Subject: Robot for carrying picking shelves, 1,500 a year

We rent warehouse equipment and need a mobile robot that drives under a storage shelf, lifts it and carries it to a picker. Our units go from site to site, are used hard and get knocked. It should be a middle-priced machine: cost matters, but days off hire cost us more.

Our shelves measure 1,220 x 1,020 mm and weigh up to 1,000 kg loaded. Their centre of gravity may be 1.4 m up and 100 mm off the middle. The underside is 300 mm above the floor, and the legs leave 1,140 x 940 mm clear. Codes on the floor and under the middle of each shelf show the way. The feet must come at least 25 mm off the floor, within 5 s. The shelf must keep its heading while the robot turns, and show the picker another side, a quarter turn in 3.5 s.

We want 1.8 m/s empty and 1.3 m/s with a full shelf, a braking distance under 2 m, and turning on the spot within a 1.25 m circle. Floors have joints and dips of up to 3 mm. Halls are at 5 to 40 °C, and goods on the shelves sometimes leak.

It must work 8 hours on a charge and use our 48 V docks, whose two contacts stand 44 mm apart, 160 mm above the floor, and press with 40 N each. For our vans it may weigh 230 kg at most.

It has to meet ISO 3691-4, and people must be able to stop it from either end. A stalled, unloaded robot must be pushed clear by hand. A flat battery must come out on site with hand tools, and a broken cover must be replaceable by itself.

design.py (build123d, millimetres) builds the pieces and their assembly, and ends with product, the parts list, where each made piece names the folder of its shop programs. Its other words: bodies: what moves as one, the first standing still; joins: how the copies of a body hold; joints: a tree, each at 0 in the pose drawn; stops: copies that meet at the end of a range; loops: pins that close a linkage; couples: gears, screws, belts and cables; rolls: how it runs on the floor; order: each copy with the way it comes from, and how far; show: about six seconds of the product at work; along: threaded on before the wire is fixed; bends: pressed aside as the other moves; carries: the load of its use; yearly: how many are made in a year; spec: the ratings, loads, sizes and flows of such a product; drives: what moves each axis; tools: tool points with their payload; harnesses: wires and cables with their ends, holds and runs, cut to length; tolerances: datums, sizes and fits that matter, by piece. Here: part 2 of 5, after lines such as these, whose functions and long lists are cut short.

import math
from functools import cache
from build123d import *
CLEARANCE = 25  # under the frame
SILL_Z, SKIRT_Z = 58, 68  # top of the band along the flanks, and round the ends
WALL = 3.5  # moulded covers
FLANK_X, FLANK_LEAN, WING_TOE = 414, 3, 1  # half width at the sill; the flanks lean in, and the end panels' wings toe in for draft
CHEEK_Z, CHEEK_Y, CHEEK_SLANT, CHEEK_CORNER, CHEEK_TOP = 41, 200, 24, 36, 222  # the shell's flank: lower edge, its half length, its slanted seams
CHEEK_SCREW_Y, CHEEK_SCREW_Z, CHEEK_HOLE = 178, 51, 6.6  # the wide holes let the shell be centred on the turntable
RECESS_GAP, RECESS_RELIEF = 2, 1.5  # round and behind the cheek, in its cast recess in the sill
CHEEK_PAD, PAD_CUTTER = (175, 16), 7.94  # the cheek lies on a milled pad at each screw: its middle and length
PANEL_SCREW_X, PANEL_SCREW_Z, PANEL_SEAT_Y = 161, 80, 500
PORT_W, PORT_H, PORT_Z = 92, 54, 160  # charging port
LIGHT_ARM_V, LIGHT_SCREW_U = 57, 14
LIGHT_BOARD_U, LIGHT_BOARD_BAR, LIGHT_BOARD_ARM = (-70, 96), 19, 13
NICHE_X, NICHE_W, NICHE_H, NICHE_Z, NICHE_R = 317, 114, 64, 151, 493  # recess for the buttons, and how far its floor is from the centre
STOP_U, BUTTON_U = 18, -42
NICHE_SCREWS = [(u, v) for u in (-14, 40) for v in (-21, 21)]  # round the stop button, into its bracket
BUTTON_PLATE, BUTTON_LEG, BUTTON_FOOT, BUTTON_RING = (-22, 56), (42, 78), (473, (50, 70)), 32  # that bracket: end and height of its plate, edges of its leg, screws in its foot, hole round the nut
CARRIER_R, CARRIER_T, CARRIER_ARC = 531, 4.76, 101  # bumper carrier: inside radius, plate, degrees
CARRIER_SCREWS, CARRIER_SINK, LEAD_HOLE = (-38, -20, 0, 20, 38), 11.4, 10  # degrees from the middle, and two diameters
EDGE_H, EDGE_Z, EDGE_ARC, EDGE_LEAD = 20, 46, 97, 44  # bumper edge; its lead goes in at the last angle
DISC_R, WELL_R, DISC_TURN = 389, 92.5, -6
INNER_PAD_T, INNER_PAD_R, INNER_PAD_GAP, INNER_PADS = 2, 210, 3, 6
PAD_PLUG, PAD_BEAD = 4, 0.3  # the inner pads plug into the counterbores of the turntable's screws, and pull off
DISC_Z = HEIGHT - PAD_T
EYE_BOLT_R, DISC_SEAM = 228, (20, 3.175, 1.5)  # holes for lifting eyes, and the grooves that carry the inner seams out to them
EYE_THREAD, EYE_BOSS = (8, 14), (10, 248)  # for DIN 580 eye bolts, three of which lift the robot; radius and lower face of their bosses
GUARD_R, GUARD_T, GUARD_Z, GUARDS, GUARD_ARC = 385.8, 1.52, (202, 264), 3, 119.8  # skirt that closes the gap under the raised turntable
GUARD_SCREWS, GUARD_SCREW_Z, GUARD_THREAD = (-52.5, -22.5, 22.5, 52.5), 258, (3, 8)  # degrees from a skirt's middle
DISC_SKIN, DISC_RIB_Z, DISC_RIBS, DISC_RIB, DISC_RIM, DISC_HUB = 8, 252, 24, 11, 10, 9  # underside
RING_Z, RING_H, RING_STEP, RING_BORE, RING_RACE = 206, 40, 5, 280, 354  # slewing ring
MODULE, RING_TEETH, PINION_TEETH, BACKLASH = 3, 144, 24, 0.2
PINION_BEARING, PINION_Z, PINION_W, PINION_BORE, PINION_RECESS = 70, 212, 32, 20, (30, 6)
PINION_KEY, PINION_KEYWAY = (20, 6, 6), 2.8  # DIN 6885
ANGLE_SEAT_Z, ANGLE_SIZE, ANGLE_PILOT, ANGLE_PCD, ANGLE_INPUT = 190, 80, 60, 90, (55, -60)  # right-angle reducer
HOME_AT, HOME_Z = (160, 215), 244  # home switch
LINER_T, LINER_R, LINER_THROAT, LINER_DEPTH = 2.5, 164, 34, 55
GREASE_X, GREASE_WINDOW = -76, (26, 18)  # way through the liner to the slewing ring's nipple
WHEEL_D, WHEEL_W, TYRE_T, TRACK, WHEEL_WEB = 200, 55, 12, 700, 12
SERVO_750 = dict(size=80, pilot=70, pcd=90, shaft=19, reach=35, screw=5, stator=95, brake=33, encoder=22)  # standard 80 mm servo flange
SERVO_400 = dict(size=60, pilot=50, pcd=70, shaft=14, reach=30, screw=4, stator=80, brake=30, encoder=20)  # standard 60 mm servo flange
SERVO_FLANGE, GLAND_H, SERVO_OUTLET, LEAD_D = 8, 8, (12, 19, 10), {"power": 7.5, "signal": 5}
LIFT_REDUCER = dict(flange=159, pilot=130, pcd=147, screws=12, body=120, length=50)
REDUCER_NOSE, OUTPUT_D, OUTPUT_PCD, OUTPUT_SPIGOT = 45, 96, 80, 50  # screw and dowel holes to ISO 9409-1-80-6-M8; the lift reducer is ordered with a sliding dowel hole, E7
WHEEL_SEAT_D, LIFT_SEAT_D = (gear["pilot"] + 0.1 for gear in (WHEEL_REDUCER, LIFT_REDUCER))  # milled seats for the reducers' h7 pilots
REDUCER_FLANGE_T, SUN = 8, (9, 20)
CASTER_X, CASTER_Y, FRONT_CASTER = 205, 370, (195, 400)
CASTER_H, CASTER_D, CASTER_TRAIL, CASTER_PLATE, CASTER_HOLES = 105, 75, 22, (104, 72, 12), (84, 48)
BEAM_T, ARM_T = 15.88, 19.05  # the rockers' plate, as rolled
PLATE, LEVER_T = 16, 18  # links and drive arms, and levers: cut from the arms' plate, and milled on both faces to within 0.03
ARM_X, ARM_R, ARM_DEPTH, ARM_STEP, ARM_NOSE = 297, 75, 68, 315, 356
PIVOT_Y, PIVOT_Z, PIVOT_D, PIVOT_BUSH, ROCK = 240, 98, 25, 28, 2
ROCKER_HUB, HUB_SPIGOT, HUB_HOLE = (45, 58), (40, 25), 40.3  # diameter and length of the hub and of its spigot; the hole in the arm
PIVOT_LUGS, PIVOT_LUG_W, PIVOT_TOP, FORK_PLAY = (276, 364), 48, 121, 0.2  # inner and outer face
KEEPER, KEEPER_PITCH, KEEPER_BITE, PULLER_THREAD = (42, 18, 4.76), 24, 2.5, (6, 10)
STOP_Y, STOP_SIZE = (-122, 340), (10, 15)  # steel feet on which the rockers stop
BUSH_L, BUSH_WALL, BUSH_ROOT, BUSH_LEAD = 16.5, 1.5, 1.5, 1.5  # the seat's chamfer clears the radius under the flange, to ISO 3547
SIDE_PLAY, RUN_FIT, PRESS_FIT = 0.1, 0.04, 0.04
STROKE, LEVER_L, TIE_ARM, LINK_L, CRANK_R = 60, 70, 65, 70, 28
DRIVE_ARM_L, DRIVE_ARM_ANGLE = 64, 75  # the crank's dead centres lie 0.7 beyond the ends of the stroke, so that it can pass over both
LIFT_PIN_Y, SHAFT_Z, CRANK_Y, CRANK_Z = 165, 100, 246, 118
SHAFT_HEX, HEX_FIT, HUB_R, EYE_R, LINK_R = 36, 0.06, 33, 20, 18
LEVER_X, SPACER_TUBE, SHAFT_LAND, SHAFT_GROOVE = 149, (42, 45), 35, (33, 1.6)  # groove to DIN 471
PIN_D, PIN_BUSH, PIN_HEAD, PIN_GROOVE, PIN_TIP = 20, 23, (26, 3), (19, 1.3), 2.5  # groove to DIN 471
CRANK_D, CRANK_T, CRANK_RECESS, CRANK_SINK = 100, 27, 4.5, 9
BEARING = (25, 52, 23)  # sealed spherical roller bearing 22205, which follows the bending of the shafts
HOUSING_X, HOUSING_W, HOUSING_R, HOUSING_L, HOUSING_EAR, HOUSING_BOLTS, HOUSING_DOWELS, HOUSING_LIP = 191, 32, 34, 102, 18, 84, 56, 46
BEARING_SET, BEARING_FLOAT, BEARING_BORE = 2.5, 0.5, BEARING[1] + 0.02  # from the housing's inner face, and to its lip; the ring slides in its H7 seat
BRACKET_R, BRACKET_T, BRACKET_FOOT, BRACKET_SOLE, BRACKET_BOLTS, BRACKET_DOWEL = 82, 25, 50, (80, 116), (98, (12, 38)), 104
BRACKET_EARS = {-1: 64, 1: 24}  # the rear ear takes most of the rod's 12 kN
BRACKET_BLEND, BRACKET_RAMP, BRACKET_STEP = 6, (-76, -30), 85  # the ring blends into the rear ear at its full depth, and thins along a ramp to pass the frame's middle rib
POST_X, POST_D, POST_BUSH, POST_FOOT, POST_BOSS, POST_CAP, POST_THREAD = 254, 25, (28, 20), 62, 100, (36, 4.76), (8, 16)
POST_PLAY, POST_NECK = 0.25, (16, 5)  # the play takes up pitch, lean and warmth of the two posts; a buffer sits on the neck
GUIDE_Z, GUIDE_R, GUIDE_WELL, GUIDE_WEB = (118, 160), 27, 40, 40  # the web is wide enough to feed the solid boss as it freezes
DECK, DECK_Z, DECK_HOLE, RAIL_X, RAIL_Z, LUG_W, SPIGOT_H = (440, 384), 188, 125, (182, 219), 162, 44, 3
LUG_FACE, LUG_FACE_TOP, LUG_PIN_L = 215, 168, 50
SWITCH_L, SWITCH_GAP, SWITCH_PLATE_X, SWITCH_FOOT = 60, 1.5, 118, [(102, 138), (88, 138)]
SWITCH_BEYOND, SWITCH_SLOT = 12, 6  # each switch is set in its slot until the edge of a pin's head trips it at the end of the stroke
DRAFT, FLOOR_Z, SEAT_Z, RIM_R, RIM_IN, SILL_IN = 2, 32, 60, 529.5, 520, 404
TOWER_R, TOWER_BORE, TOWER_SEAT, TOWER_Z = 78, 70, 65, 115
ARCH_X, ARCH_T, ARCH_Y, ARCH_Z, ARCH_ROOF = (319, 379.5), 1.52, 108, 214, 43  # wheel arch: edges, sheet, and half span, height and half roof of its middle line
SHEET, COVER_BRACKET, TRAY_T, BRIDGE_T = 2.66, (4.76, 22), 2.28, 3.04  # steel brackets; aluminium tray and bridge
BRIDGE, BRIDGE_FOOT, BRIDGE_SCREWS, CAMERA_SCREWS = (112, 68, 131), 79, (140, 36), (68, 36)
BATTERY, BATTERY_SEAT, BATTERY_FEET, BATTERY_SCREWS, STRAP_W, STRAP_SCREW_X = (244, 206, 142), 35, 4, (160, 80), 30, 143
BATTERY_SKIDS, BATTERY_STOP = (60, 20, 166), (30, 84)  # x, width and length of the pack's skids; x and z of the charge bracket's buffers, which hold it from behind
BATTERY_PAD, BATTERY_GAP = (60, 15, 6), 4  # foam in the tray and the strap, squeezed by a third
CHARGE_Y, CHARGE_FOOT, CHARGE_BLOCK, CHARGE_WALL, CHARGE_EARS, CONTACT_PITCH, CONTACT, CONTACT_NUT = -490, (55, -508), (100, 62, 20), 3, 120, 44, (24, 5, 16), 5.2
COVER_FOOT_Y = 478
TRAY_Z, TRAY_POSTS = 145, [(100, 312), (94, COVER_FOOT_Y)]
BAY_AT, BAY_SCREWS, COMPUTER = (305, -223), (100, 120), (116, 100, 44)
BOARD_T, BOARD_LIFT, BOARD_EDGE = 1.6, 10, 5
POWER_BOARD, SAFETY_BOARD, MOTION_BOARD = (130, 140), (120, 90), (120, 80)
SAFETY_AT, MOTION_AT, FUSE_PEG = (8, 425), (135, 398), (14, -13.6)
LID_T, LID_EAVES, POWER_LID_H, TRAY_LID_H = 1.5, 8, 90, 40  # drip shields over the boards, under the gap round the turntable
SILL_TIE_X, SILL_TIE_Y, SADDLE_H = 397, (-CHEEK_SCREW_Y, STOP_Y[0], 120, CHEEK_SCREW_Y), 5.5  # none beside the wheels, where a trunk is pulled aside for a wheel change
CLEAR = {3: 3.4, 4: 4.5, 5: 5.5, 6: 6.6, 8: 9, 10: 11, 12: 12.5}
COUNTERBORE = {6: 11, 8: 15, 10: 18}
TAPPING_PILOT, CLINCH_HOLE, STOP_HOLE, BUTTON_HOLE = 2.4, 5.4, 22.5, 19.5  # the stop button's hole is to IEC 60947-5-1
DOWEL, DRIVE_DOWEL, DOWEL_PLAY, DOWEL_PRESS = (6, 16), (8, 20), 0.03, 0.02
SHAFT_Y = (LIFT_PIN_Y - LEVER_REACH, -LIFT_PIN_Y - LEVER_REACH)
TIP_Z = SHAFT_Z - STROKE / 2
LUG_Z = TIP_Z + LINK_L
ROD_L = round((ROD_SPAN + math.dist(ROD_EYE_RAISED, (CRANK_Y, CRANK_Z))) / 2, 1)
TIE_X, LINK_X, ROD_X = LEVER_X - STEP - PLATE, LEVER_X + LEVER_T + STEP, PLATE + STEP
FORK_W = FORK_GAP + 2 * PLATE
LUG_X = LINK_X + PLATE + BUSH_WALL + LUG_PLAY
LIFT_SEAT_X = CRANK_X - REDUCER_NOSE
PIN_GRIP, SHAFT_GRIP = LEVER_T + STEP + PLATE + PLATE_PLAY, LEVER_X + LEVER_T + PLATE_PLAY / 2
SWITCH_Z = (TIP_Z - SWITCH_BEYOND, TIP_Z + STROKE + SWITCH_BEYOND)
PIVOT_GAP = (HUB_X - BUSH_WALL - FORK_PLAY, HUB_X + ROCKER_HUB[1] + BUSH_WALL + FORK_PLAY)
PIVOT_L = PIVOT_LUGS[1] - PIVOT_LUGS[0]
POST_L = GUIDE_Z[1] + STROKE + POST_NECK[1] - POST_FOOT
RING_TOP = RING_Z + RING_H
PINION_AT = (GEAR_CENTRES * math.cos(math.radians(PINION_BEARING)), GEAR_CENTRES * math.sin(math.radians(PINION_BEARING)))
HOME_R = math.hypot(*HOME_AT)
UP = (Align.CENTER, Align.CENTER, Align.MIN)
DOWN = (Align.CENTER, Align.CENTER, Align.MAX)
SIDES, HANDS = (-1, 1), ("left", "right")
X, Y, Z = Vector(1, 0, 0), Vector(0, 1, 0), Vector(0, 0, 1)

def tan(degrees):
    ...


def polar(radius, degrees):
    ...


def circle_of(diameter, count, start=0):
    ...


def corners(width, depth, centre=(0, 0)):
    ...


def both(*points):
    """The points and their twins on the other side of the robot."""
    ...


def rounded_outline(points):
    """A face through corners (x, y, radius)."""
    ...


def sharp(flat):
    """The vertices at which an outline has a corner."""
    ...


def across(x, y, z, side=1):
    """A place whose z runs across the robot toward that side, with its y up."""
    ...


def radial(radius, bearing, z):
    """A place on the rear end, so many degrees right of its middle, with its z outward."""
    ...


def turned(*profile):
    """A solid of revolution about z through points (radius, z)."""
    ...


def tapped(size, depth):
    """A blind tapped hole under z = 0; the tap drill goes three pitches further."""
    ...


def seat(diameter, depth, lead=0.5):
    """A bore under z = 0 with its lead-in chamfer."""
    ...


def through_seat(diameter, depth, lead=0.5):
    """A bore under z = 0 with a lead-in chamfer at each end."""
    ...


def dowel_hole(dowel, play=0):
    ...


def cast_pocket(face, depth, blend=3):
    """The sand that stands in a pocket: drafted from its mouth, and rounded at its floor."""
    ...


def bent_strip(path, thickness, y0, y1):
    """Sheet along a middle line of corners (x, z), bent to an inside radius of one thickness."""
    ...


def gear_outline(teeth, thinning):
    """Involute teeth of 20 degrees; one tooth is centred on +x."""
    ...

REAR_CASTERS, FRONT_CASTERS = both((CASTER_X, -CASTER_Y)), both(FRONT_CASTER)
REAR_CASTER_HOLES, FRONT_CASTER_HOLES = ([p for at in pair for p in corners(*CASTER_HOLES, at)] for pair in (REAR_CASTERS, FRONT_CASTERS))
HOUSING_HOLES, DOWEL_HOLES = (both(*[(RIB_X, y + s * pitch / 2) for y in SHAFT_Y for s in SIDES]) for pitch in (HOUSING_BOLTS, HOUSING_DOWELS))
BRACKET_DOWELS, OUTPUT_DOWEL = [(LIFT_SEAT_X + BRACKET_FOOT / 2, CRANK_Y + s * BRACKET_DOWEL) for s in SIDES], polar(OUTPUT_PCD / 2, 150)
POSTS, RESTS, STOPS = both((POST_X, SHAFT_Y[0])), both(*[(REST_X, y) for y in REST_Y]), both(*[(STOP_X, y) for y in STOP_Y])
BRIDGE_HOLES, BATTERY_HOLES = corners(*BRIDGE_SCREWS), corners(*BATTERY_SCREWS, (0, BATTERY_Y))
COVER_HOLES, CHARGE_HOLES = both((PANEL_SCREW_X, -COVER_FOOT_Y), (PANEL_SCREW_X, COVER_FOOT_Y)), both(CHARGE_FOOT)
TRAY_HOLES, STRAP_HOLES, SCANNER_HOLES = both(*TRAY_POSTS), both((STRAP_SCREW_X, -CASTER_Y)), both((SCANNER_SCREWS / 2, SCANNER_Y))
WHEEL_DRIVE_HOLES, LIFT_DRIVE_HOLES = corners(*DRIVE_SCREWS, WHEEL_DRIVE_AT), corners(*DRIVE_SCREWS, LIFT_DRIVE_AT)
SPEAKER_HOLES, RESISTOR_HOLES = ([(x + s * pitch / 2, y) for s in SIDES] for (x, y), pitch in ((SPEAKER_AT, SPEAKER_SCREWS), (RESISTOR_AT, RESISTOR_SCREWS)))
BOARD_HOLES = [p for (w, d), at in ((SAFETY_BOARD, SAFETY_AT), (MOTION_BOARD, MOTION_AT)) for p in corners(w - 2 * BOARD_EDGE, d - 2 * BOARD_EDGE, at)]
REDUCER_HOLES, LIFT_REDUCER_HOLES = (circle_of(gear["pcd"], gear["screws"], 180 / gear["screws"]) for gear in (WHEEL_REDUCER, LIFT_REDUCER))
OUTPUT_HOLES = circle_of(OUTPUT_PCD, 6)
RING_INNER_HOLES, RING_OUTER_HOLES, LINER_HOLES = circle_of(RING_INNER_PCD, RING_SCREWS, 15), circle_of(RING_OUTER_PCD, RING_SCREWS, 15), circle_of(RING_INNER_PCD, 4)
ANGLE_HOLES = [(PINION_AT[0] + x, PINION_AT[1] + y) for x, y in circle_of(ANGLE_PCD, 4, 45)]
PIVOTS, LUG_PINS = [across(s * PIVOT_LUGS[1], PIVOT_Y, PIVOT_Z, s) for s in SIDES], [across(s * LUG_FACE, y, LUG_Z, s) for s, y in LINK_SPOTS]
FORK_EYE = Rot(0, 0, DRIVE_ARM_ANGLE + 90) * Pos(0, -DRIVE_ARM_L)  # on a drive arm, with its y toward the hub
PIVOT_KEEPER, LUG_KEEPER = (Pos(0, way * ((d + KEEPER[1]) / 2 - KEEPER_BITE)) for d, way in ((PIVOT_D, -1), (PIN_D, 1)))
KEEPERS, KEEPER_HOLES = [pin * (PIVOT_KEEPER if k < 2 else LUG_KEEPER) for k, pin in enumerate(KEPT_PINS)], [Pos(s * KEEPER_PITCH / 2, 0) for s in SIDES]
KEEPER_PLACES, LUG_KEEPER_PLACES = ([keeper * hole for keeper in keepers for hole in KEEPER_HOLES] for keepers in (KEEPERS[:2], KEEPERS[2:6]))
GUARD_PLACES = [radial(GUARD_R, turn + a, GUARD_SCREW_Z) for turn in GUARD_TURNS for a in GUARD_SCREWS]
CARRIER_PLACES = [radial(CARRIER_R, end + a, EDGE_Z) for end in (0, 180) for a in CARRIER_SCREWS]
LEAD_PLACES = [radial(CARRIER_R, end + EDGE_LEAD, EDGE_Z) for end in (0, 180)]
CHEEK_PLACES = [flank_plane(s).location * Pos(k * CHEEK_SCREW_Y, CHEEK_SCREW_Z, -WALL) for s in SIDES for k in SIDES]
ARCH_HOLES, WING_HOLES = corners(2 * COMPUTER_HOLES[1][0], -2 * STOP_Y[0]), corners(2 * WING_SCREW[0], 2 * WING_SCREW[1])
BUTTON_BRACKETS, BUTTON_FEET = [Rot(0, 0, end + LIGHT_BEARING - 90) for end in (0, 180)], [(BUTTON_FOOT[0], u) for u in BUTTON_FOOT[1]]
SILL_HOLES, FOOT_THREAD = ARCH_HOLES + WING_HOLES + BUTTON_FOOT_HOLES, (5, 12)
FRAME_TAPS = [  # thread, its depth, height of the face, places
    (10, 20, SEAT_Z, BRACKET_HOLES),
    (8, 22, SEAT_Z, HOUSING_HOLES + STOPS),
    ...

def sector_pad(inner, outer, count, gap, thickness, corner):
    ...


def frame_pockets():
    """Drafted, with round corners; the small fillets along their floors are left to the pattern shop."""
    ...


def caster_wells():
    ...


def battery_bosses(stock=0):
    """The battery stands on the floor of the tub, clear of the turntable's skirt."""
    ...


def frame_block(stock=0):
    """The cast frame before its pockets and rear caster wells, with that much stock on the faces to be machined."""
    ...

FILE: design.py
def make_main_frame():
    block, pockets, bosses = frame_block(), frame_pockets() + caster_wells(), battery_bosses()
    with BuildPart() as frame:
        add(block)
        with BuildSketch(Plane.XY.offset(CHEEK_Z - RECESS_GAP)):  # pads for the shell's cheeks
            with Locations(*corners(2 * (FLANK_X - WALL) + PAD_CUTTER, 2 * CHEEK_PAD[0])):
                SlotCenterToCenter(CHEEK_PAD[1], PAD_CUTTER, rotation=90)
        extrude(amount=SILL_Z, mode=Mode.SUBTRACT)
        with Locations(*[(x, y, CASTER_H) for x, y in REAR_CASTERS]):  # seats of the rear casters
            Cylinder(TOWER_SEAT, 5, align=DOWN, mode=Mode.SUBTRACT)
        with Locations(*both((sum(PIVOT_GAP) / 2, PIVOT_Y, SEAT_Z + 2))):  # forks for the rockers
            Box(PIVOT_GAP[1] - PIVOT_GAP[0], 70, 70, align=UP, mode=Mode.SUBTRACT)
        with Locations(*both((PIVOT_LUGS[1] + 5, PIVOT_Y, SEAT_Z + 2))):
            Box(10, 70, 70, align=UP, mode=Mode.SUBTRACT)
        holes = [place * seat(PIVOT_D, PIVOT_L + 6) for place in PIVOTS]
        holes += [Pos(x, y, POST_BOSS) * seat(POST_D, POST_BOSS - POST_FOOT) for x, y in POSTS]
        holes += [Pos(x, y, SEAT_Z) * dowel_hole(dowel) for dowel, places in ((DOWEL, DOWEL_HOLES), (DRIVE_DOWEL, BRACKET_DOWELS)) for x, y in places]
        holes += [Pos(x, y, z) * tapped(size, depth) for size, depth, z, places in (*FRAME_TAPS, (*FOOT_THREAD, SEAT_Z, SILL_HOLES)) for x, y in places]
        holes += [place * tapped(6, 16) for place in KEEPER_PLACES] + [place * tapped(5, 15) for place in CARRIER_PLACES]
        for diameter, places in ((CLEAR[10], REAR_CASTER_HOLES), (6, STRAP_HOLES)):
            with Locations(*[(x, y, TOWER_Z) for x, y in places]):
                Hole(diameter / 2, 15)
        with Locations(*LEAD_PLACES):
            Hole(LEAD_HOLE / 2, 14)
        with Locations(*CHEEK_PLACES):
            add(tapped(5, 11), mode=Mode.SUBTRACT)
        add(holes + pockets, mode=Mode.SUBTRACT)
        add(bosses)
        with Locations(*[(x, y, BATTERY_SEAT) for x, y in BATTERY_HOLES]):
            Hole(5 / 2, BATTERY_SEAT)
    return frame.part


def rocker_arm_outline():
    """Seen from the right, with the wheel's axis above the origin. The beam lies in the step of its nose."""
    axle, land, low, high = WHEEL_D / 2, SEAT_Z + STOP_SIZE[1], PIVOT_Z - ARM_DEPTH / 2, PIVOT_Z + ARM_DEPTH / 2
    tail, nose = (round(land + (abs(y - PIVOT_Y) + STOP_SIZE[0] / 2) * tan(ROCK), 1) for y in STOP_Y)
    bar = rounded_outline([
        (STOP_Y[0] - 12, tail, 4), (0, tail, 0), (20, 44, 0), (110, low + 4, 40), (PIVOT_Y + 35, low, 40), (ARM_STEP, nose, 40), (ARM_NOSE, nose, 4), (ARM_NOSE, CASTER_H, 0),
        (ARM_STEP, CASTER_H, 0), (ARM_STEP, high - 7, 3), (PIVOT_Y + 30, high, 60), (150, high, 60), (0, 165, 0), (STOP_Y[0] - 12, tail + 20, 8),
    ])
    with BuildSketch() as outline:
        add(bar)
        with Locations((0, axle)):
            Circle(ARM_R)
        fillet([v for v in sharp(outline.sketch) if v.X < PIVOT_Y], 10)
    return outline.sketch


def make_rocker_arm():
    """Both faces are alike, so that it serves on either side."""
    outline = rocker_arm_outline()
    with BuildPart() as arm:
        extrude(outline, amount=ARM_T, dir=(0, 0, 1))
        with Locations((0, WHEEL_D / 2, ARM_T)):
            add(through_seat(WHEEL_SEAT_D, ARM_T), mode=Mode.SUBTRACT)
            with Locations(*REDUCER_HOLES):
                Hole(6 / 2)
        with Locations((PIVOT_Y, PIVOT_Z)):
            Hole(HUB_HOLE / 2)
    return arm.part


def rocker_hub_profile():
    (d, length), (spigot, shoulder) = ROCKER_HUB, HUB_SPIGOT
    return [(spigot / 2 - 1, 0), (spigot / 2, 1), (spigot / 2, shoulder), (d / 2, shoulder), (d / 2, length - 1), (d / 2 - 1, length)]


def make_rocker_hub():
    length = ROCKER_HUB[1]
    blank = turned((0, 0), *rocker_hub_profile(), (0, length))
    with BuildPart() as hub:
        add(blank)
        with Locations((0, 0, length)):
            add(through_seat(PIVOT_BUSH, length, BUSH_LEAD), mode=Mode.SUBTRACT)
    return hub.part


def make_rocker_beam():
    """The right one; turned over, it is the left one. Its notch locates it on the arm for welding."""
    (x, y), outer, root = FRONT_CASTER, ARM_X + 27, ARM_STEP - 30
    outline = rounded_outline([
        (ARM_X, root, 0), (ARM_X, ARM_STEP, 0), (outer, ARM_STEP, 3), (outer, ARM_NOSE + 4, 10), (x + 56, y + 12, 20), (x + 56, y + 38, 12), (x - 56, y + 38, 12), (x - 56, y - 40, 20), (ARM_X - 27, root, 30),
    ])
    with BuildPart() as beam:
        extrude(outline, amount=BEAM_T, dir=(0, 0, 1))
        with Locations(*corners(*CASTER_HOLES, FRONT_CASTER)):
            Hole(CLEAR[10] / 2)
    return beam.part


PIVOT_PIN, LUG_PIN = (PIVOT_D, PIVOT_L), (PIN_D, LUG_PIN_L)


def kept_pin_profile(diameter, length):
    """A sliding fit, from its tapered tip; the keeper's groove begins at z = 0."""
    r, neck, groove = (diameter - RUN_FIT) / 2, diameter / 2 - KEEPER_BITE - 0.3, 5.3
    return [(0, -length), (r - 1.5, -length), (r, 3 - length), (r, 0), (neck, 0), (neck, groove), (r, groove), (r, groove + 4), (r - 1, groove + 5), (0, groove + 5)]


def kept_pin(diameter, length):
    profile = kept_pin_profile(diameter, length)
    blank = turned(*profile)
    with BuildPart() as pin:
        add(blank)
        with Locations((0, 0, profile[-1][1])):
            add(tapped(*PULLER_THREAD), mode=Mode.SUBTRACT)
    return pin.part


def make_pivot_pin():
    return kept_pin(*PIVOT_PIN)


def make_lug_pin():
    return kept_pin(*LUG_PIN)


def make_keeper_plate():
    with BuildPart() as keeper:
        with BuildSketch():
            RectangleRounded(*KEEPER[:2], 2)
            with GridLocations(KEEPER_PITCH, 0, 2, 1):
                Circle(CLEAR[6] / 2, mode=Mode.SUBTRACT)
        extrude(amount=KEEPER[2])
    return keeper.part


# ---- Lift
HOUSING_BASE, BRACKET_BASE = SEAT_Z - SHAFT_Z, SEAT_Z - CRANK_Z
BEARING_SEAT = BEARING_SET + BEARING[2] + BEARING_FLOAT


def housing_casting(stock=0):
    ear = HOUSING_BASE + HOUSING_EAR + 2
    half = [(HOUSING_L / 2, HOUSING_BASE - 3, 2), (HOUSING_L / 2, ear, 3), (HOUSING_R, ear, 3), (HOUSING_R, HOUSING_R, HOUSING_R - 1)]
    outline = rounded_outline(half + [(-x, y, r) for x, y, r in reversed(half)])
    with BuildPart() as housing:
        extrude(Pos(0, 0, -2) * outline, amount=HOUSING_W + 2, taper=1.5)
        with Locations((0, 0, -2)):
            Cone(HOUSING_LIP / 2 - 3, HOUSING_LIP / 2 - 2, HOUSING_W + 2, align=UP, mode=Mode.SUBTRACT)
        if not stock:
            split(bisect_by=Plane.XY)
            split(bisect_by=Plane.XZ.offset(-HOUSING_BASE), keep=Keep.BOTTOM)
    return housing.part


def make_bearing_housing():
    casting = housing_casting()
    with BuildPart() as housing:
        add(casting)
        Hole(HOUSING_LIP / 2)
        add(seat(BEARING_BORE, BEARING_SEAT), rotation=(180, 0, 0), mode=Mode.SUBTRACT)
        with Locations(*[Pos(s * HOUSING_BOLTS / 2, HOUSING_BASE + HOUSING_EAR, HOUSING_W / 2) * Rot(-90, 0, 0) for s in SIDES]):
            Hole(CLEAR[8] / 2)
            Cylinder(COUNTERBORE[8] / 2, 10, align=UP, mode=Mode.SUBTRACT)
        with Locations(*[Pos(s * HOUSING_DOWELS / 2, HOUSING_BASE, HOUSING_W / 2) * Rot(90, 0, 0) for s in SIDES]):
            add(dowel_hole(DOWEL, DOWEL_PLAY), mode=Mode.SUBTRACT)
    return housing.part


def bracket_casting(stock=0):
    (inner, outer), bore = BRACKET_SOLE, LIFT_REDUCER["pilot"] / 2
    relief = rounded_outline([(BRACKET_STEP + 1, BRACKET_FOOT + 1, 0), (BRACKET_RAMP[0], BRACKET_FOOT + 1, 0), (BRACKET_RAMP[1], BRACKET_T, 40), (BRACKET_STEP, BRACKET_T, 3)])
    with BuildPart() as bracket:
        with BuildSketch(Plane.XY.offset(-2)) as web:
            Circle(BRACKET_R)
            for side, ear in BRACKET_EARS.items():
                with Locations((side * outer / 2, BRACKET_BASE + 3)):
                    Rectangle(outer, ear, align=(Align.CENTER, Align.MIN))
            with Locations(*both(((inner + outer) / 2, BRACKET_BASE))):
                Rectangle(outer - inner, 8)
            fillet(web.vertices().sort_by_distance((-BRACKET_R, BRACKET_BASE + BRACKET_EARS[-1], 0))[0], BRACKET_BLEND)
            fillet(sharp(web.sketch_local), 3)
        extrude(amount=BRACKET_FOOT + 2, taper=1.5)
        extrude(Plane.XZ * relief, amount=outer, both=True, mode=Mode.SUBTRACT)
        with Locations((0, 0, -2)):
            Cone(bore - 3.5, bore - 2, BRACKET_FOOT + 2, align=UP, mode=Mode.SUBTRACT)
        if not stock:
            split(bisect_by=Plane.XY)
            with Locations(*both(((inner + outer) / 2, BRACKET_BASE))):
                Box(outer - inner + 4, 10, 3 * BRACKET_FOOT, align=(Align.CENTER, Align.MAX, Align.CENTER), mode=Mode.SUBTRACT)
    return bracket.part


def make_reducer_bracket():
    casting = bracket_casting()
    with BuildPart() as bracket:
        add(casting)
        add(seat(LIFT_SEAT_D, BRACKET_FOOT), rotation=(180, 0, 0), mode=Mode.SUBTRACT)
        with Locations(*[Pos(x, y) * Rot(180, 0, 0) for x, y in LIFT_REDUCER_HOLES]):
            add(tapped(6, 15), mode=Mode.SUBTRACT)
        with Locations(*[Pos(s * BRACKET_BOLTS[0], BRACKET_BASE + ear, z) * Rot(-90, 0, 0) for s, ear in BRACKET_EARS.items() for z in BRACKET_BOLTS[1]]):
            Hole(CLEAR[10] / 2)
            Cylinder(COUNTERBORE[10] / 2, 10, align=UP, mode=Mode.SUBTRACT)
        with Locations(*[Pos(s * BRACKET_DOWEL, BRACKET_BASE, BRACKET_FOOT / 2) * Rot(90, 0, 0) for s in SIDES]):
            add(dowel_hole(DRIVE_DOWEL, DOWEL_PLAY), mode=Mode.SUBTRACT)
    return bracket.part


def shaft_end_profile():
    """One end of a lever shaft, from its tip to the hexagon; the journal is n5."""
    r, shoulder = BEARING[0] / 2 + 0.01, HOUSING_X + BEARING_SET
    end = shoulder + BEARING[2] + 1
    land = SHAFT_LAND / 2
    return [(r - 0.6, end), (r, end - 1), (r, shoulder), (15, shoulder), (15, HOUSING_X - 2), (land, HOUSING_X - 5), (land, SHAFT_GRIP), (21.5, SHAFT_GRIP - 1)]


def make_lever_shaft():
    end = shaft_end_profile()
    outline = turned((0, end[0][1]), *end, *[(r, -z) for r, z in reversed(end)], (0, -end[0][1]))
    with BuildPart() as shaft:
        with BuildSketch():
            RegularPolygon(SHAFT_HEX / 2, 6, major_radius=False)
        extrude(amount=end[0][1], both=True)
        add(outline, mode=Mode.INTERSECT)
        with BuildSketch(Plane.XY.offset(SHAFT_GRIP), Plane.YX.offset(SHAFT_GRIP)):
            Circle(SHAFT_HEX / 2)
            Circle(SHAFT_GROOVE[0] / 2, mode=Mode.SUBTRACT)
        extrude(amount=SHAFT_GROOVE[1], mode=Mode.SUBTRACT)
    return shaft.part


def lever_outline(eyes):
    """A hub with a tapered arm to each eye (length, degrees)."""
    with BuildSketch() as outline:
        Circle(HUB_R)
        for length, angle in eyes:
            lean = math.degrees(math.acos((HUB_R - EYE_R) / length))
            eye = Vector(polar(length, angle))
            with Locations(eye):
                Circle(EYE_R)
            Polygon(polar(HUB_R, angle - lean), eye + polar(EYE_R, angle - lean), eye + polar(EYE_R, angle + lean), polar(HUB_R, angle + lean), align=None)
        if len(eyes) > 1:
            fillet(outline.vertices().sort_by_distance((HUB_R, HUB_R, 0))[0], 10)
    return outline.sketch


LEVER_EYES, DRIVE_ARM_EYES = [(TIE_ARM, 90), (LEVER_L, 0)], [(DRIVE_ARM_L, DRIVE_ARM_ANGLE)]
DRIVE_ARM_THREADS = [tuple((FORK_EYE * LUG_KEEPER * hole).position)[:2] for hole in KEEPER_HOLES]  # for the keeper of the rod's pin
LONG_SPACER, SHORT_SPACER = LEVER_X, LEVER_X - FORK_W


def set_screw_flat(thickness):
    """The screw takes up the hexagon's play; it faces up, where a key reaches it."""
    return Rot(0, 0, 150) * across(SHAFT_HEX / 2, 0, thickness / 2)


def hexagon_lever(eyes, thickness, threads=()):
    outline = lever_outline(eyes)
    with BuildPart() as lever:
        with BuildSketch():
            add(outline)
            RegularPolygon((SHAFT_HEX + HEX_FIT) / 2, 6, major_radius=False, mode=Mode.SUBTRACT)
        extrude(amount=thickness)
        with Locations(*[(*polar(*eye), thickness) for eye in eyes]):
            add(seat(PIN_D, thickness), mode=Mode.SUBTRACT)
        with Locations(set_screw_flat(thickness), *threads):
            Hole(6 / 2, HUB_R)
    return lever.part


def make_lift_lever():
    return hexagon_lever(LEVER_EYES, LEVER_T)


def make_drive_arm():
    return hexagon_lever(DRIVE_ARM_EYES, PLATE, DRIVE_ARM_THREADS)


def make_spacer(length):
    """Tubes over the hexagon hold levers and drive arms apart, between the shaft's two circlips."""
    return make_sleeve(*SPACER_TUBE, length)


def link_outline(length, waist):
    with BuildSketch() as outline:
        Circle(LINK_R)
        with Locations((length, 0)):
            Circle(LINK_R)
        Rectangle(length, waist, align=(Align.MIN, Align.CENTER))
        fillet(sharp(outline.sketch), 12)
    return outline.sketch


LIFT_LINK, TIE_ROD, CONNECTING_ROD = (LINK_L, 24), (2 * LIFT_PIN_Y, 14), (ROD_L, 24)  # centres and waist


def bushed_link(length, waist):
    outline = link_outline(length, waist)
    with BuildPart() as link:
        extrude(outline, amount=PLATE)
        with Locations((0, 0, PLATE), (length, 0, PLATE)):
            add(through_seat(PIN_BUSH, PLATE, BUSH_LEAD), mode=Mode.SUBTRACT)
    return link.part


def make_lift_link():
    return bushed_link(*LIFT_LINK)


def make_tie_rod():
    return bushed_link(*TIE_ROD)


def make_connecting_rod():
    return bushed_link(*CONNECTING_ROD)


def link_pin_profile():
    """From the tip; the head bears on z = 0, and the length next to it is a press fit."""
    run, press, groove, head = (PIN_D - RUN_FIT) / 2, (PIN_D + PRESS_FIT) / 2, PIN_GROOVE[0] / 2, PIN_HEAD[0] / 2
    land = -PIN_GRIP - PIN_GROOVE[1]
    tip = land - PIN_TIP
    shank = [(0, tip), (run - 0.5, tip), (run, tip + 0.9), (run, land), (groove, land), (groove, -PIN_GRIP), (run, -PIN_GRIP), (run, -LEVER_T)]
    return shank + [(press, -LEVER_T), (press, 0), (head, 0), (head, PIN_HEAD[1]), (0, PIN_HEAD[1])]


def make_link_pin():
    return turned(*link_pin_profile())


def make_crank():
    with BuildPart() as crank:
        Cylinder(CRANK_D / 2, CRANK_T, align=UP)
        chamfer(crank.edges().filter_by(GeomType.CIRCLE), 1)
        add(seat(OUTPUT_SPIGOT, CRANK_RECESS), rotation=(180, 0, 0), mode=Mode.SUBTRACT)
        with Locations(Pos(CRANK_R, 0, 0) * Rot(180, 0, 0)):
            Hole(PIN_HEAD[0] / 2 + 1, CRANK_T - LEVER_T)
            add(Pos(0, 0, LEVER_T - CRANK_T) * seat(PIN_D, LEVER_T), mode=Mode.SUBTRACT)
        with Locations(Pos(OUTPUT_DOWEL) * Rot(180, 0, 0)):  # the dowel is pressed in here, so that the reducer's bearings take no press force
            add(dowel_hole(DRIVE_DOWEL, -DOWEL_PRESS), mode=Mode.SUBTRACT)
        with Locations(*[(x, y, CRANK_T) for x, y in OUTPUT_HOLES[1:]]):
            CounterBoreHole(CLEAR[8] / 2, COUNTERBORE[8] / 2, CRANK_SINK)
    return crank.part

def guide_post_profile():
    """The foot is pressed into the frame, and the bushes slide on the rest."""
    run, press, foot = (POST_D - POST_PLAY) / 2, (POST_D + PRESS_FIT) / 2, POST_BOSS - POST_FOOT
    neck, shoulder = POST_NECK[0] / 2, POST_L - POST_NECK[1]
    return [(0, 0), (press - 1, 0), (press, 2), (press, foot), (run, foot), (run, shoulder - 2), (run - 1, shoulder), (neck, shoulder), (neck, POST_L), (0, POST_L)]


def make_guide_post():
    bar = turned(*guide_post_profile())
    with BuildPart() as post:
        add(bar)
        with Locations((0, 0, POST_L)):
            add(tapped(*POST_THREAD), mode=Mode.SUBTRACT)
    return post.part


def make_post_cap():
    with BuildPart() as cap:
        Cylinder(POST_CAP[0] / 2, POST_CAP[1], align=UP)
        Hole(CLEAR[8] / 2)
    return cap.part


LIFT_PARTING = RING_Z + SPIGOT_H + 3
LIFT_LUGS = both(*[(sum(RAIL_X) / 2, s * LIFT_PIN_Y) for s in SIDES])


def lift_frame_casting():
    """Cast with its top face down, so that everything tapers away from it."""
    w, d, ear = DECK[0] / 2, DECK[1] / 2, ANGLE_SIZE / 2 + 7
    x, y = PINION_AT
    plan = rounded_outline([(-w, -d, 6), (w, -d, 6), (w, d, 6), (HOME_AT[0] + 16, d, 5), (HOME_AT[0] + 16, HOME_AT[1] + 16, 14), (x + ear, y + ear, 10), (x - ear, y + ear, 10), (x - ear, d, 15), (-w, d, 6)])
    below = Plane.XY.offset(DECK_Z)
    with BuildPart() as frame:
        extrude(Pos(0, 0, LIFT_PARTING) * -plan.face(), amount=LIFT_PARTING - RAIL_Z, taper=1.5)
        with BuildSketch(Plane.XY.offset(RAIL_Z), mode=Mode.PRIVATE) as hollow:  # leaves a rail on each side
            RectangleRounded(2 * RAIL_X[0], DECK[1] + 300, 10)
        add(cast_pocket(hollow.sketch.face(), DECK_Z - RAIL_Z, 5), mode=Mode.SUBTRACT)
        with BuildSketch(below, mode=Mode.PRIVATE) as ribs:
            with GridLocations(0, DECK[1] - 24, 1, 2):
                SlotOverall(2 * TIE_X - 16, 14)
        for rib in ribs.sketch.faces():
            add(cast_pocket(-rib, 10))
        with BuildSketch(Plane.XY.offset(RAIL_Z), mode=Mode.PRIVATE) as lugs:
            with Locations(*LIFT_LUGS):
                RectangleRounded(RAIL_X[1] - RAIL_X[0] - 1.5, LUG_W + 3, 3)
        for lug in lugs.sketch.faces():
            extrude(-lug, amount=RAIL_Z - GUIDE_Z[0] + 3, taper=1.5)
        with BuildSketch(Plane.XY.offset(LIFT_PARTING), mode=Mode.PRIVATE) as guides:
            with Locations(*POSTS):
                Circle(GUIDE_R + 1)
            with Locations(*both(((POST_X + RAIL_X[1]) / 2 - 3, SHAFT_Y[0]))):
                Rectangle(POST_X - RAIL_X[1] + 6, GUIDE_WEB)
            fillet(sharp(guides.sketch_local), 3)
        for guide in guides.sketch.faces():
            extrude(-guide, amount=LIFT_PARTING - RAIL_Z, taper=1.5)
        with Locations(*[(x, y, RAIL_Z) for x, y in POSTS]):
            Cone(GUIDE_R - 4, GUIDE_R - 1, RAIL_Z - GUIDE_Z[0] + 3, align=DOWN)
        with Locations((0, 0, LIFT_PARTING)):
            Cone(DECK_HOLE + 1, DECK_HOLE, LIFT_PARTING - DECK_Z, align=DOWN, mode=Mode.SUBTRACT)
    return frame.part


def make_lift_frame():
    casting = lift_frame_casting()
    r, top = (RING_BORE - 0.1) / 2, RING_Z + SPIGOT_H
    faced = turned((0, GUIDE_Z[0]), (DECK[0], GUIDE_Z[0]), (DECK[0], RING_Z), (r, RING_Z), (r, top - 0.5), (r - 0.5, top), (0, top))
    with BuildPart() as frame:
        add(casting)
        add(faced, mode=Mode.INTERSECT)
        with Locations(*[(math.copysign(LUG_X - 5, x), y, RAIL_Z - 1) for x, y in LIFT_LUGS]):  # the links run against the lugs
            Box(10, 60, 50, align=DOWN, mode=Mode.SUBTRACT)
        with BuildSketch(*[Plane(place) for place in LUG_PINS]):  # seats of the keeper plates
            with Locations((0, LUG_FACE_TOP - LUG_Z)):
                RectangleRounded(LUG_W + 12, 70, 8, align=(Align.CENTER, Align.MAX))
        extrude(amount=10, mode=Mode.SUBTRACT)
        add([place * seat(PIN_D, LUG_FACE - LUG_X + 1) for place in LUG_PINS] + [place * tapped(6, 14) for place in LUG_KEEPER_PLACES], mode=Mode.SUBTRACT)
        with Locations(*[(x, y, GUIDE_Z[1]) for x, y in POSTS]):
            Hole(POST_BUSH[0] / 2)
            Cylinder(GUIDE_WELL / 2, 60, align=UP, mode=Mode.SUBTRACT)
        with Locations((*PINION_AT, ANGLE_SEAT_Z)):
            Hole(ANGLE_PILOT / 2)
        with BuildSketch(Plane.XY.offset(ANGLE_SEAT_Z)):
            with Locations(PINION_AT):
                RectangleRounded(ANGLE_SIZE + 4, ANGLE_SIZE + 4, 8)
        extrude(amount=-4, mode=Mode.SUBTRACT)
        with Locations(*[(x, y, RING_Z) for x, y in ANGLE_HOLES]):
            CounterBoreHole(CLEAR[6] / 2, COUNTERBORE[6] / 2, 7)
        for diameter, places in ((8, RING_INNER_HOLES), (12, [HOME_AT])):
            with Locations(*[(x, y, RING_Z) for x, y in places]):
                Hole(diameter / 2, RING_Z - DECK_Z + 1)
    return frame.part


# ---- Turntable
def make_pinion():
    teeth = gear_outline(PINION_TEETH, BACKLASH / 2)
    with BuildPart() as pinion:
        with BuildSketch():
            add(teeth)
            Circle(PINION_BORE / 2, mode=Mode.SUBTRACT)
            Rectangle(PINION_BORE / 2 + PINION_KEYWAY, PINION_KEY[1], align=(Align.MIN, Align.CENTER), mode=Mode.SUBTRACT)
        extrude(amount=PINION_W)
        with Locations((0, 0, PINION_W)):
            Hole(PINION_RECESS[0] / 2, PINION_RECESS[1])
    return pinion.part


DISC_SEAT = (RING_RACE / 2 - 7, INNER_PAD_R + 2)  # the band that lies on the slewing ring
DISC_PARTING, DISC_SCREW_Z = DISC_Z + 3, DISC_Z - INNER_PAD_T - PAD_PLUG - 9
DISC_SEAMS = [30 + 360 * k / INNER_PADS for k in range(INNER_PADS)]
EYE_BOLTS = [polar(EYE_BOLT_R, a) for a in DISC_SEAMS]


def turntable_casting():
    """Cast face down: a skin with a rim, a hub, a seat ring and radial ribs."""
    (inner, outer), low, hub = DISC_SEAT, RING_TOP - SPIGOT_H - 2, WELL_R + DISC_HUB
    blank = turned(
        (WELL_R - 4, DISC_PARTING), (DISC_R + 4, DISC_PARTING), (DISC_R + 3, DISC_RIB_Z), (outer + 3, DISC_RIB_Z), (outer, low), (inner, low),
        (inner - 3, DISC_RIB_Z), (hub + 2, DISC_RIB_Z), (hub, RING_TOP), (WELL_R - 3, RING_TOP),
    )
    with BuildPart() as plate:
        add(blank)
        for r0, r1, count in ((outer + 4, DISC_R - DISC_RIM, DISC_RIBS), (hub + 3, inner - 4, INNER_PADS)):
            mouth = sector_pad(r0, r1, count, DISC_RIB, DISC_RIB_Z, 8).faces().sort_by(Axis.Z)[-1]
            pocket = cast_pocket(mouth, DISC_Z - DISC_SKIN - DISC_RIB_Z, 4)
            with PolarLocations(0, count, 180 / count):
                add(pocket, mode=Mode.SUBTRACT)
        with Locations(*[(x, y, EYE_BOSS[1]) for x, y in EYE_BOLTS]):
            Cone(EYE_BOSS[0], EYE_BOSS[0] + 2.5, DISC_Z - DISC_SKIN + 1 - EYE_BOSS[1], align=UP)
    return plate.part


def make_turntable_plate():
    casting, lip, floor, low = turntable_casting(), (RING_RACE - 0.1) / 2, DISC_Z - INNER_PAD_T, RING_TOP - SPIGOT_H
    machined = turned(
        (WELL_R, floor), (DISC_SEAT[1], floor), (DISC_SEAT[1], DISC_Z), (DISC_R - 1.5, DISC_Z), (DISC_R, DISC_Z - 1.5), (DISC_R, GUARD_Z[1]),
        (GUARD_R, GUARD_Z[1]), (GUARD_R, RING_TOP), (lip, RING_TOP), (lip, low + 0.5), (lip - 0.5, low), (WELL_R, low),
    )
    with BuildPart() as plate:
        add(casting)
        add(machined, mode=Mode.INTERSECT)
        with Locations(*[(x, y, floor) for x, y in RING_OUTER_HOLES]):
            CounterBoreHole(CLEAR[8] / 2, COUNTERBORE[8] / 2, floor - DISC_SCREW_Z)
        add([Pos(x, y, DISC_Z) * tapped(*EYE_THREAD) for x, y in EYE_BOLTS] + [place * tapped(*GUARD_THREAD) for place in GUARD_PLACES], mode=Mode.SUBTRACT)
        with BuildSketch(Plane.XY.offset(DISC_Z)):
            with PolarLocations(EYE_BOLT_R - DISC_SEAM[0] / 2, INNER_PADS, DISC_SEAMS[0]):
                SlotCenterToCenter(*DISC_SEAM[:2])
        extrude(amount=-DISC_SEAM[2], mode=Mode.SUBTRACT)
        with Locations(Pos(HOME_R, 0, DISC_RIB_Z) * Rot(180, 0, 0)):  # a screw head trips the home switch
            add(tapped(6, 12), mode=Mode.SUBTRACT)
    return plate.part


def make_turntable_skirt():
    """Hangs from a rebate in the rim, and still reaches into the shell's collar at the top of the stroke."""
    with BuildPart() as skirt:
        with BuildSketch(Plane.XZ.rotated((0, 0, -90 - GUARD_ARC / 2))):
            with Locations((GUARD_R, GUARD_Z[0])):
                Rectangle(GUARD_T, GUARD_Z[1] - GUARD_Z[0], align=Align.MIN)
        revolve(axis=Axis.Z, revolution_arc=GUARD_ARC)
        with Locations(*[radial(GUARD_R, a, GUARD_SCREW_Z) for a in GUARD_SCREWS]):
            Hole(CLEAR[3] / 2, 2 * GUARD_T)
    return skirt.part


def make_well_liner():
    lean = LINER_T * math.sqrt(2)
    funnel = turned(
        (LINER_THROAT, -LINER_DEPTH), (LINER_THROAT + lean - 1, -LINER_DEPTH), (WELL_R + lean - LINER_T, 0), (LINER_R, 0),
        (LINER_R - 0.05, LINER_T), (WELL_R, LINER_T), (LINER_THROAT + 0.1, 1 - LINER_DEPTH),
    )
    with BuildPart() as liner:
        add(funnel)
        with Locations(*LINER_HOLES):
            Hole(CLEAR[4] / 2)
        with BuildSketch():
            with Locations((GREASE_X, 0)):
                RectangleRounded(*GREASE_WINDOW, 6)
        extrude(amount=-LINER_DEPTH, mode=Mode.SUBTRACT)
    return liner.part


# ---- Sheet metal
BRIDGE_PATH = [(s * x, z) for s, half in ((-1, 1), (1, -1)) for x, z in [(BRIDGE_FOOT, SEAT_Z + BRIDGE_T / 2), (BRIDGE[0] / 2, SEAT_Z + BRIDGE_T / 2), (BRIDGE[0] / 2, BRIDGE[2] - BRIDGE_T / 2)][::half]]
FOOT_Z = SEAT_Z + SHEET / 2
BATTERY_Z = BATTERY_SEAT + SHEET
BATTERY_TOP = BATTERY_Z + BATTERY_FEET + BATTERY[2]
SWITCH_PATH = [(SWITCH_FOOT[1][0] - 8, FOOT_Z), (SWITCH_PLATE_X, FOOT_Z), (SWITCH_PLATE_X, SWITCH_Z[1] + 15)]
BATTERY_LIP = (BATTERY[1] + 2 * BATTERY_GAP + SHEET) / 2
BATTERY_TRAY_PATH = [(-BATTERY[1] / 2, BATTERY_SEAT + SHEET / 2), (BATTERY_LIP, BATTERY_SEAT + SHEET / 2), (BATTERY_LIP, BATTERY_SEAT + 26)]
STRAP_LEG = (BATTERY[0] + 2 * BATTERY_GAP + SHEET) / 2
STRAP_PATH = [(s * x, z + SHEET / 2) for s, half in ((-1, 1), (1, -1)) for x, z in [(STRAP_SCREW_X + 10, TOWER_Z), (STRAP_LEG, TOWER_Z), (STRAP_LEG, BATTERY_TOP + BATTERY_GAP)][::half]]
CHARGE_PATH = [(CHARGE_FOOT[1] - 9, FOOT_Z), (CHARGE_Y + SHEET / 2, FOOT_Z), (CHARGE_Y + SHEET / 2, PORT_Z + 32)]
COVER_KNEE = (PANEL_SEAT_Y - WALL - COVER_BRACKET[0] / 2, SEAT_Z + COVER_BRACKET[0] / 2)
COVER_PATH = [(COVER_FOOT_Y - 9, COVER_KNEE[1]), COVER_KNEE, (COVER_KNEE[0], PANEL_SCREW_Z + 8)]
BUTTON_KNEE = (NICHE_R - WALL - COVER_BRACKET[0] / 2, COVER_KNEE[1])
BUTTON_PATH = [(BUTTON_FOOT[0] - 10, BUTTON_KNEE[1]), BUTTON_KNEE, (BUTTON_KNEE[0], NICHE_Z + BUTTON_PLATE[1] / 2)]
ARCH_HALF = [(8 - STOP_Y[0], SEAT_Z + ARCH_T / 2), (ARCH_Y, SEAT_Z + ARCH_T / 2), (ARCH_Y, ARCH_Z - ARCH_Y + ARCH_ROOF), (ARCH_ROOF, ARCH_Z)]
ARCH_PATH = [(-y, z) for y, z in ARCH_HALF] + ARCH_HALF[::-1]


def make_camera_bridge():
    strip = bent_strip(BRIDGE_PATH, BRIDGE_T, -BRIDGE[1] / 2, BRIDGE[1] / 2)
    with BuildPart() as bridge:
        add(strip)
        for size, places in ((5, BRIDGE_HOLES), (4, corners(*CAMERA_SCREWS))):
            with Locations(*places):
                Hole(CLEAR[size] / 2)
    return bridge.part


def make_switch_bracket():
    foot_y, face = SWITCH_FOOT[0][1], Plane.YZ.offset(SWITCH_PLATE_X - SHEET / 2)
    top, y0, y1, y2 = SWITCH_PATH[-1][1], foot_y - 10, foot_y + 10, LIFT_PIN_Y + 13
    strip = bent_strip(SWITCH_PATH, SHEET, y0, y1)
    flag = rounded_outline([(y1, top, 0), (y1, TIP_Z + 12, 0), (y1 + 4, TIP_Z + 12, 1.5), (y1 + 4, SWITCH_Z[0] - 15, 3), (y2, SWITCH_Z[0] - 15, 3), (y2, top, 3)])
    with BuildPart() as bracket:
        add(strip)
        with BuildSketch(face):
            add(flag)
            with Locations(*[(LIFT_PIN_Y, z) for z in SWITCH_Z]):
                SlotCenterToCenter(SWITCH_SLOT, CLEAR[12], rotation=90, mode=Mode.SUBTRACT)
        extrude(amount=SHEET, dir=(1, 0, 0))
        with Locations(*[(x, y, SEAT_Z) for x, y in SWITCH_FOOT]):
            Hole(CLEAR[5] / 2)
    return bracket.part


def make_battery_tray():
    """Open to the rear. With shell, rear panel, strap and charge bracket off, the pack is tipped up by its rear handle and drawn out from under the lowered turntable."""
    strip = bent_strip(BATTERY_TRAY_PATH, SHEET, -95, 95)
    with BuildPart() as tray:
        add(strip)
        with Locations(*corners(*reversed(BATTERY_SCREWS))):
            Hole(CLEAR[5] / 2)
    return tray.part


def make_battery_strap():
    strip = bent_strip(STRAP_PATH, SHEET, -STRAP_W / 2, STRAP_W / 2)
    with BuildPart() as strap:
        add(strip)
        with Locations(*both((STRAP_SCREW_X, 0))):
            Hole(CLEAR[6] / 2)
    return strap.part


def make_charge_bracket():
    strip = bent_strip(CHARGE_PATH, SHEET, -CHARGE_EARS / 2 - 9, CHARGE_EARS / 2 + 9)
    with BuildPart() as bracket:
        add(strip)
        with BuildSketch(Plane.YZ.offset(CHARGE_Y)):
            with Locations((0, PORT_Z)):
                RectangleRounded(CONTACT_PITCH + 40, 48, 6)
                with GridLocations(CHARGE_EARS, 0, 2, 1):
                    Circle(CLINCH_HOLE / 2)
            with Locations(*both(BATTERY_STOP)):
                Circle(CLEAR[6] / 2)
        extrude(amount=SHEET, mode=Mode.SUBTRACT)
        with Locations(*[(y, x, SEAT_Z) for x, y in CHARGE_HOLES]):
            Hole(CLEAR[5] / 2)
    return bracket.part


def make_cover_bracket():
    thickness, width = COVER_BRACKET
    strip = bent_strip(COVER_PATH, thickness, -width / 2, width / 2)
    with BuildPart() as bracket:
        add(strip)
        with Locations((COVER_FOOT_Y, 0, SEAT_Z)):
            Hole(CLEAR[5] / 2)
        with Locations(across(PANEL_SEAT_Y, 0, PANEL_SCREW_Z)):
            Hole(4 / 2)
    return bracket.part


def make_button_bracket():
    """Backs the floor of the recess, and leads a blow on the stop button into the frame."""
    thickness, (end, height) = COVER_BRACKET[0], BUTTON_PLATE
    strip, back = bent_strip(BUTTON_PATH, thickness, *BUTTON_LEG), Plane(across(BUTTON_KNEE[0] - thickness / 2, 0, NICHE_Z))
    with BuildPart() as bracket:
        add(strip)
        with BuildSketch(back) as plate:
            with Locations((end, 0)):
                Rectangle(BUTTON_LEG[0] - end, height, align=(Align.MIN, Align.CENTER))
            fillet(plate.vertices().group_by(Axis.X)[0], 5)
        extrude(amount=thickness)
        with BuildSketch(back):
            with Locations((STOP_U, 0)):
                Circle(BUTTON_RING / 2)
            with Locations(*NICHE_SCREWS):
                Circle(4 / 2)
        extrude(amount=thickness, mode=Mode.SUBTRACT)
        with Locations(*[(x, y, SEAT_Z) for x, y in BUTTON_FEET]):
            Hole(CHEEK_HOLE / 2)
    return bracket.part


def make_wheel_arch():
    """Keeps what the tyre throws in its well. Its x runs along the robot."""
    strip = bent_strip(ARCH_PATH, ARCH_T, *ARCH_X)
    with BuildPart() as arch:
        add(strip)
        with Locations(*[(y, x, SEAT_Z) for x, y in ARCH_HOLES if x > 0]):
            Hole(CLEAR[5] / 2)
    return arch.part


def drip_shield(boards, holes):
    """Reaches past the boards (size, middle) all round."""
    with BuildPart() as shield:
        with BuildSketch() as flat:
            for (w, d), middle in boards:
                with Locations(middle):
                    Rectangle(w + 2 * LID_EAVES, d + 2 * LID_EAVES)
            fillet(flat.vertices(), 6)
            with Locations(*holes):
                Circle(CLEAR[3] / 2, mode=Mode.SUBTRACT)
        extrude(amount=LID_T)
    return shield.part


def make_power_shield():
    return drip_shield([(POWER_BOARD, (0, 0))], corners(*BAY_SCREWS))


def make_tray_shield():
    return drip_shield([(SAFETY_BOARD, SAFETY_AT), (MOTION_BOARD, MOTION_AT)], BOARD_HOLES)


def make_electronics_tray():
    rear, notch, clear = TRAY_POSTS[0][1] - 8, LIFT_SEAT_X - REDUCER_FLANGE_T - 3, CRANK_Y + BRACKET_R - 1
    half = [(236, rear, 6), (236, 436, 10), (172, 482, 20), (104, COVER_FOOT_Y + 10, 20)]
    outline = rounded_outline(half + [(-x, y, r) for x, y, r in reversed(half)] + [(notch, rear, 2), (notch, clear, 3), (notch + 52, clear, 3), (notch + 52, rear, 2)])
    with BuildPart() as tray:
        with BuildSketch():
            add(outline)
            for diameter, places in ((CLEAR[6], TRAY_HOLES), (CLINCH_HOLE, LIFT_DRIVE_HOLES + SPEAKER_HOLES), (4.2, BOARD_HOLES)):
                with Locations(*places):
                    Circle(diameter / 2, mode=Mode.SUBTRACT)
        extrude(amount=TRAY_T)
    return tray.part


def make_bumper_carrier():
    with BuildPart() as carrier:
        with BuildSketch(Plane.XZ.rotated((0, 0, -90 - CARRIER_ARC / 2))):
            with Locations((CARRIER_R, CLEARANCE)):
                Rectangle(CARRIER_T, SKIRT_Z - CLEARANCE, align=Align.MIN)
        revolve(axis=Axis.Z, revolution_arc=CARRIER_ARC)
        with Locations(*[radial(CARRIER_R + CARRIER_T, a, EDGE_Z) for a in CARRIER_SCREWS]):
            CounterSinkHole(CLEAR[5] / 2, CARRIER_SINK / 2, 10, 90)
        with Locations(LEAD_PLACES[0]):
            Hole(LEAD_HOLE / 2, 10)
    return carrier.part


# ---- Charging port
def make_charge_block():
    w, h, depth = CHARGE_BLOCK
    with BuildPart() as block:
        with BuildSketch():
            RectangleRounded(w, h, 7)
        extrude(amount=depth, taper=1)
        with BuildSketch():
            SlotCenterToCenter(CHARGE_EARS, 18)
        extrude(amount=CHARGE_WALL, taper=1)
        with BuildSketch(Plane.XY.offset(CHARGE_WALL)):  # a chamber for each pole
            with GridLocations(w / 2 - CHARGE_WALL / 2, 0, 2, 1):
                RectangleRounded(w / 2 - 1.5 * CHARGE_WALL, h - 2 * CHARGE_WALL, 3)
        extrude(amount=depth, taper=-1, mode=Mode.SUBTRACT)
        for pitch, diameter in ((CHARGE_EARS, CLEAR[4]), (CONTACT_PITCH, 6.3)):
            with GridLocations(pitch, 0, 2, 1):
                Hole(diameter / 2)
    return block.part


def contact_profile():
    r, head, stud = CONTACT[0] / 2, CONTACT[1], CONTACT[2]
    return [(0, -stud), (2.3, -stud), (3, 0.7 - stud), (3, 0), (r, 0), (r, head - 1), (r - 1, head), (0, head)]


def make_charge_contact():
    return turned(*contact_profile())


# ---- Circuit boards
def bare_board(size, pitch=None):
    with BuildPart() as board:
        with BuildSketch():
            RectangleRounded(*size, 3)
            with GridLocations(*(pitch or [v - 2 * BOARD_EDGE for v in size]), 2, 2):
                Circle(3.2 / 2, mode=Mode.SUBTRACT)
        extrude(amount=BOARD_T)
    return board.part


def make_power_board():
    blank = bare_board(POWER_BOARD, BAY_SCREWS)
    with BuildPart() as board:
        add(blank)
        with Locations(FUSE_PEG):
            Hole(2.4 / 2)
    return board.part


def make_safety_board():
    return bare_board(SAFETY_BOARD)


def make_motion_board():
    return bare_board(MOTION_BOARD)


def make_light_board():
    (u0, u1), outer, inner = LIGHT_BOARD_U, LIGHT_ARM_V + LIGHT_BOARD_ARM / 2, LIGHT_ARM_V - LIGHT_BOARD_ARM / 2
    half = [(u1, outer, 4), (u0, outer, 2), (u0, inner, 2), (u1 - LIGHT_BOARD_BAR, inner, 6)]
    outline = rounded_outline(half + [(u, -v, r) for u, v, r in reversed(half)])
    with BuildPart() as board:
        with BuildSketch():
            add(outline)
            with Locations(*[(LIGHT_SCREW_U, s * LIGHT_ARM_V) for s in SIDES]):
                Circle(3.2 / 2, mode=Mode.SUBTRACT)
        extrude(amount=BOARD_T)
    return board.part


# ---- Bought units
def servo_length(servo):
    return servo["stator"] + servo["brake"] + servo["encoder"]


def mouth(at, out, row):
    """A socket or an outlet: the plug comes out along z, and its pins stand along x."""
    return Plane(at, x_dir=row, z_dir=out).location


def on_servo(servo, x, z, out, height):
    """A place over the motor's side, that far behind its flange."""
    return mouth((x, servo["size"] / 2 + height, -z), out, X)


POWER_H, SIGNAL_H = (SADDLE_H + d / 2 for d in LEAD_D.values())  # a lead that leaves along its motor runs straight to a tie mount
OUTLETS = {  # the part and place at which the power lead leaves, and the lead for encoder and brake
    "Wheel": {"motor": on_servo(SERVO_750, 0, 68, Z, POWER_H), "encoder": on_servo(SERVO_750, 0, 138, Z, SIGNAL_H)},
    "Lift": {"motor": on_servo(SERVO_750, 0, 85, Y, GLAND_H), "encoder": on_servo(SERVO_750, 0, 138, Y, GLAND_H)},
    "Turn": {"motor": on_servo(SERVO_400, 13, 79, -Z, POWER_H), "brake": on_servo(SERVO_400, -2, 92, -Z, SIGNAL_H)},
}
MOTOR_TIES = {"Wheel": [("motor", 52), ("brake", 118)], "Turn": [("encoder", 118), ("encoder", 118)]}  # on the motors that move: the part that carries each lead's mount, and how far behind the flange


def servo_section(servo):
    """The motor's square body, with its corners hollowed for the flange screws."""
    with BuildSketch() as section:
        Rectangle(servo["size"], servo["size"])
        with Locations(*circle_of(servo["pcd"] + 14, 4, 45)):
            RectangleRounded(10 + 2 * servo["screw"], 10 + 2 * servo["screw"], servo["screw"], mode=Mode.SUBTRACT)
    return section.sketch


def servo_core(servo, gap=0.0):
    """Shaft, magnet pack, brake disc and encoder disc; with a gap, the room in which they turn."""
    r, pack, rear = servo["shaft"] / 2 + gap / 4, servo["size"] / 4 + gap, -servo["stator"]
    disc, code = rear - 10, rear - servo["brake"] - 6
    steps = [(r, servo["reach"]), (r, gap - 22), (pack, gap - 22), (pack, rear + 16 - gap), (r, rear + 16 - gap), (r, disc + gap), (pack + 6, disc + gap), (pack + 6, disc - 5 - gap), (r, disc - 5 - gap)]
    return turned((0, servo["reach"]), *steps, (r, code + gap), (pack, code + gap), (pack, code - 2 - gap), (0, code - 2 - gap))


def make_servo_stator(servo, outlets):
    section, room = servo_section(servo), servo_core(servo, 0.2)
    with BuildPart() as stator:
        extrude(section, amount=-servo["stator"])
        with BuildSketch():
            RectangleRounded(servo["size"], servo["size"], 6)
            with Locations(*circle_of(servo["pcd"], 4, 45)):
                Circle(CLEAR[servo["screw"]] / 2, mode=Mode.SUBTRACT)
        extrude(amount=-SERVO_FLANGE)
        Cylinder(servo["pilot"] / 2 - 0.01, 3, align=UP)
        with Locations(outlets["motor"]):
            Box(*SERVO_OUTLET, align=DOWN)
        add(room, mode=Mode.SUBTRACT)
    return stator.part


def make_servo_rotor(servo):
    core = servo_core(servo)
    with BuildPart() as rotor:
        add(core)
        with Locations((servo["shaft"] / 2 - 0.5, 0, servo["reach"] - 13)):  # key
            Box(5, 5, 20)
    return rotor.part


def make_servo_brake(servo, outlets):
    section, room = servo_section(servo), servo_core(servo, 0.2)
    with BuildPart() as brake:
        extrude(Pos(0, 0, -servo["stator"]) * section, amount=-servo["brake"])
        if "brake" in outlets:
            with Locations(outlets["brake"]):
                Box(*SERVO_OUTLET, align=DOWN)
        add(room, mode=Mode.SUBTRACT)
    return brake.part


def make_servo_encoder(servo, outlets):
    section, room = servo_section(servo), servo_core(servo, 0.2)
    with BuildPart() as encoder:
        extrude(Pos(0, 0, -servo_length(servo)) * section, amount=servo["encoder"])
        chamfer(encoder.edges().group_by(Axis.Z)[0], 2)
        if "encoder" in outlets:
            with Locations(outlets["encoder"]):
                Box(*SERVO_OUTLET, align=DOWN)
        add(room, mode=Mode.SUBTRACT)
    return encoder.part
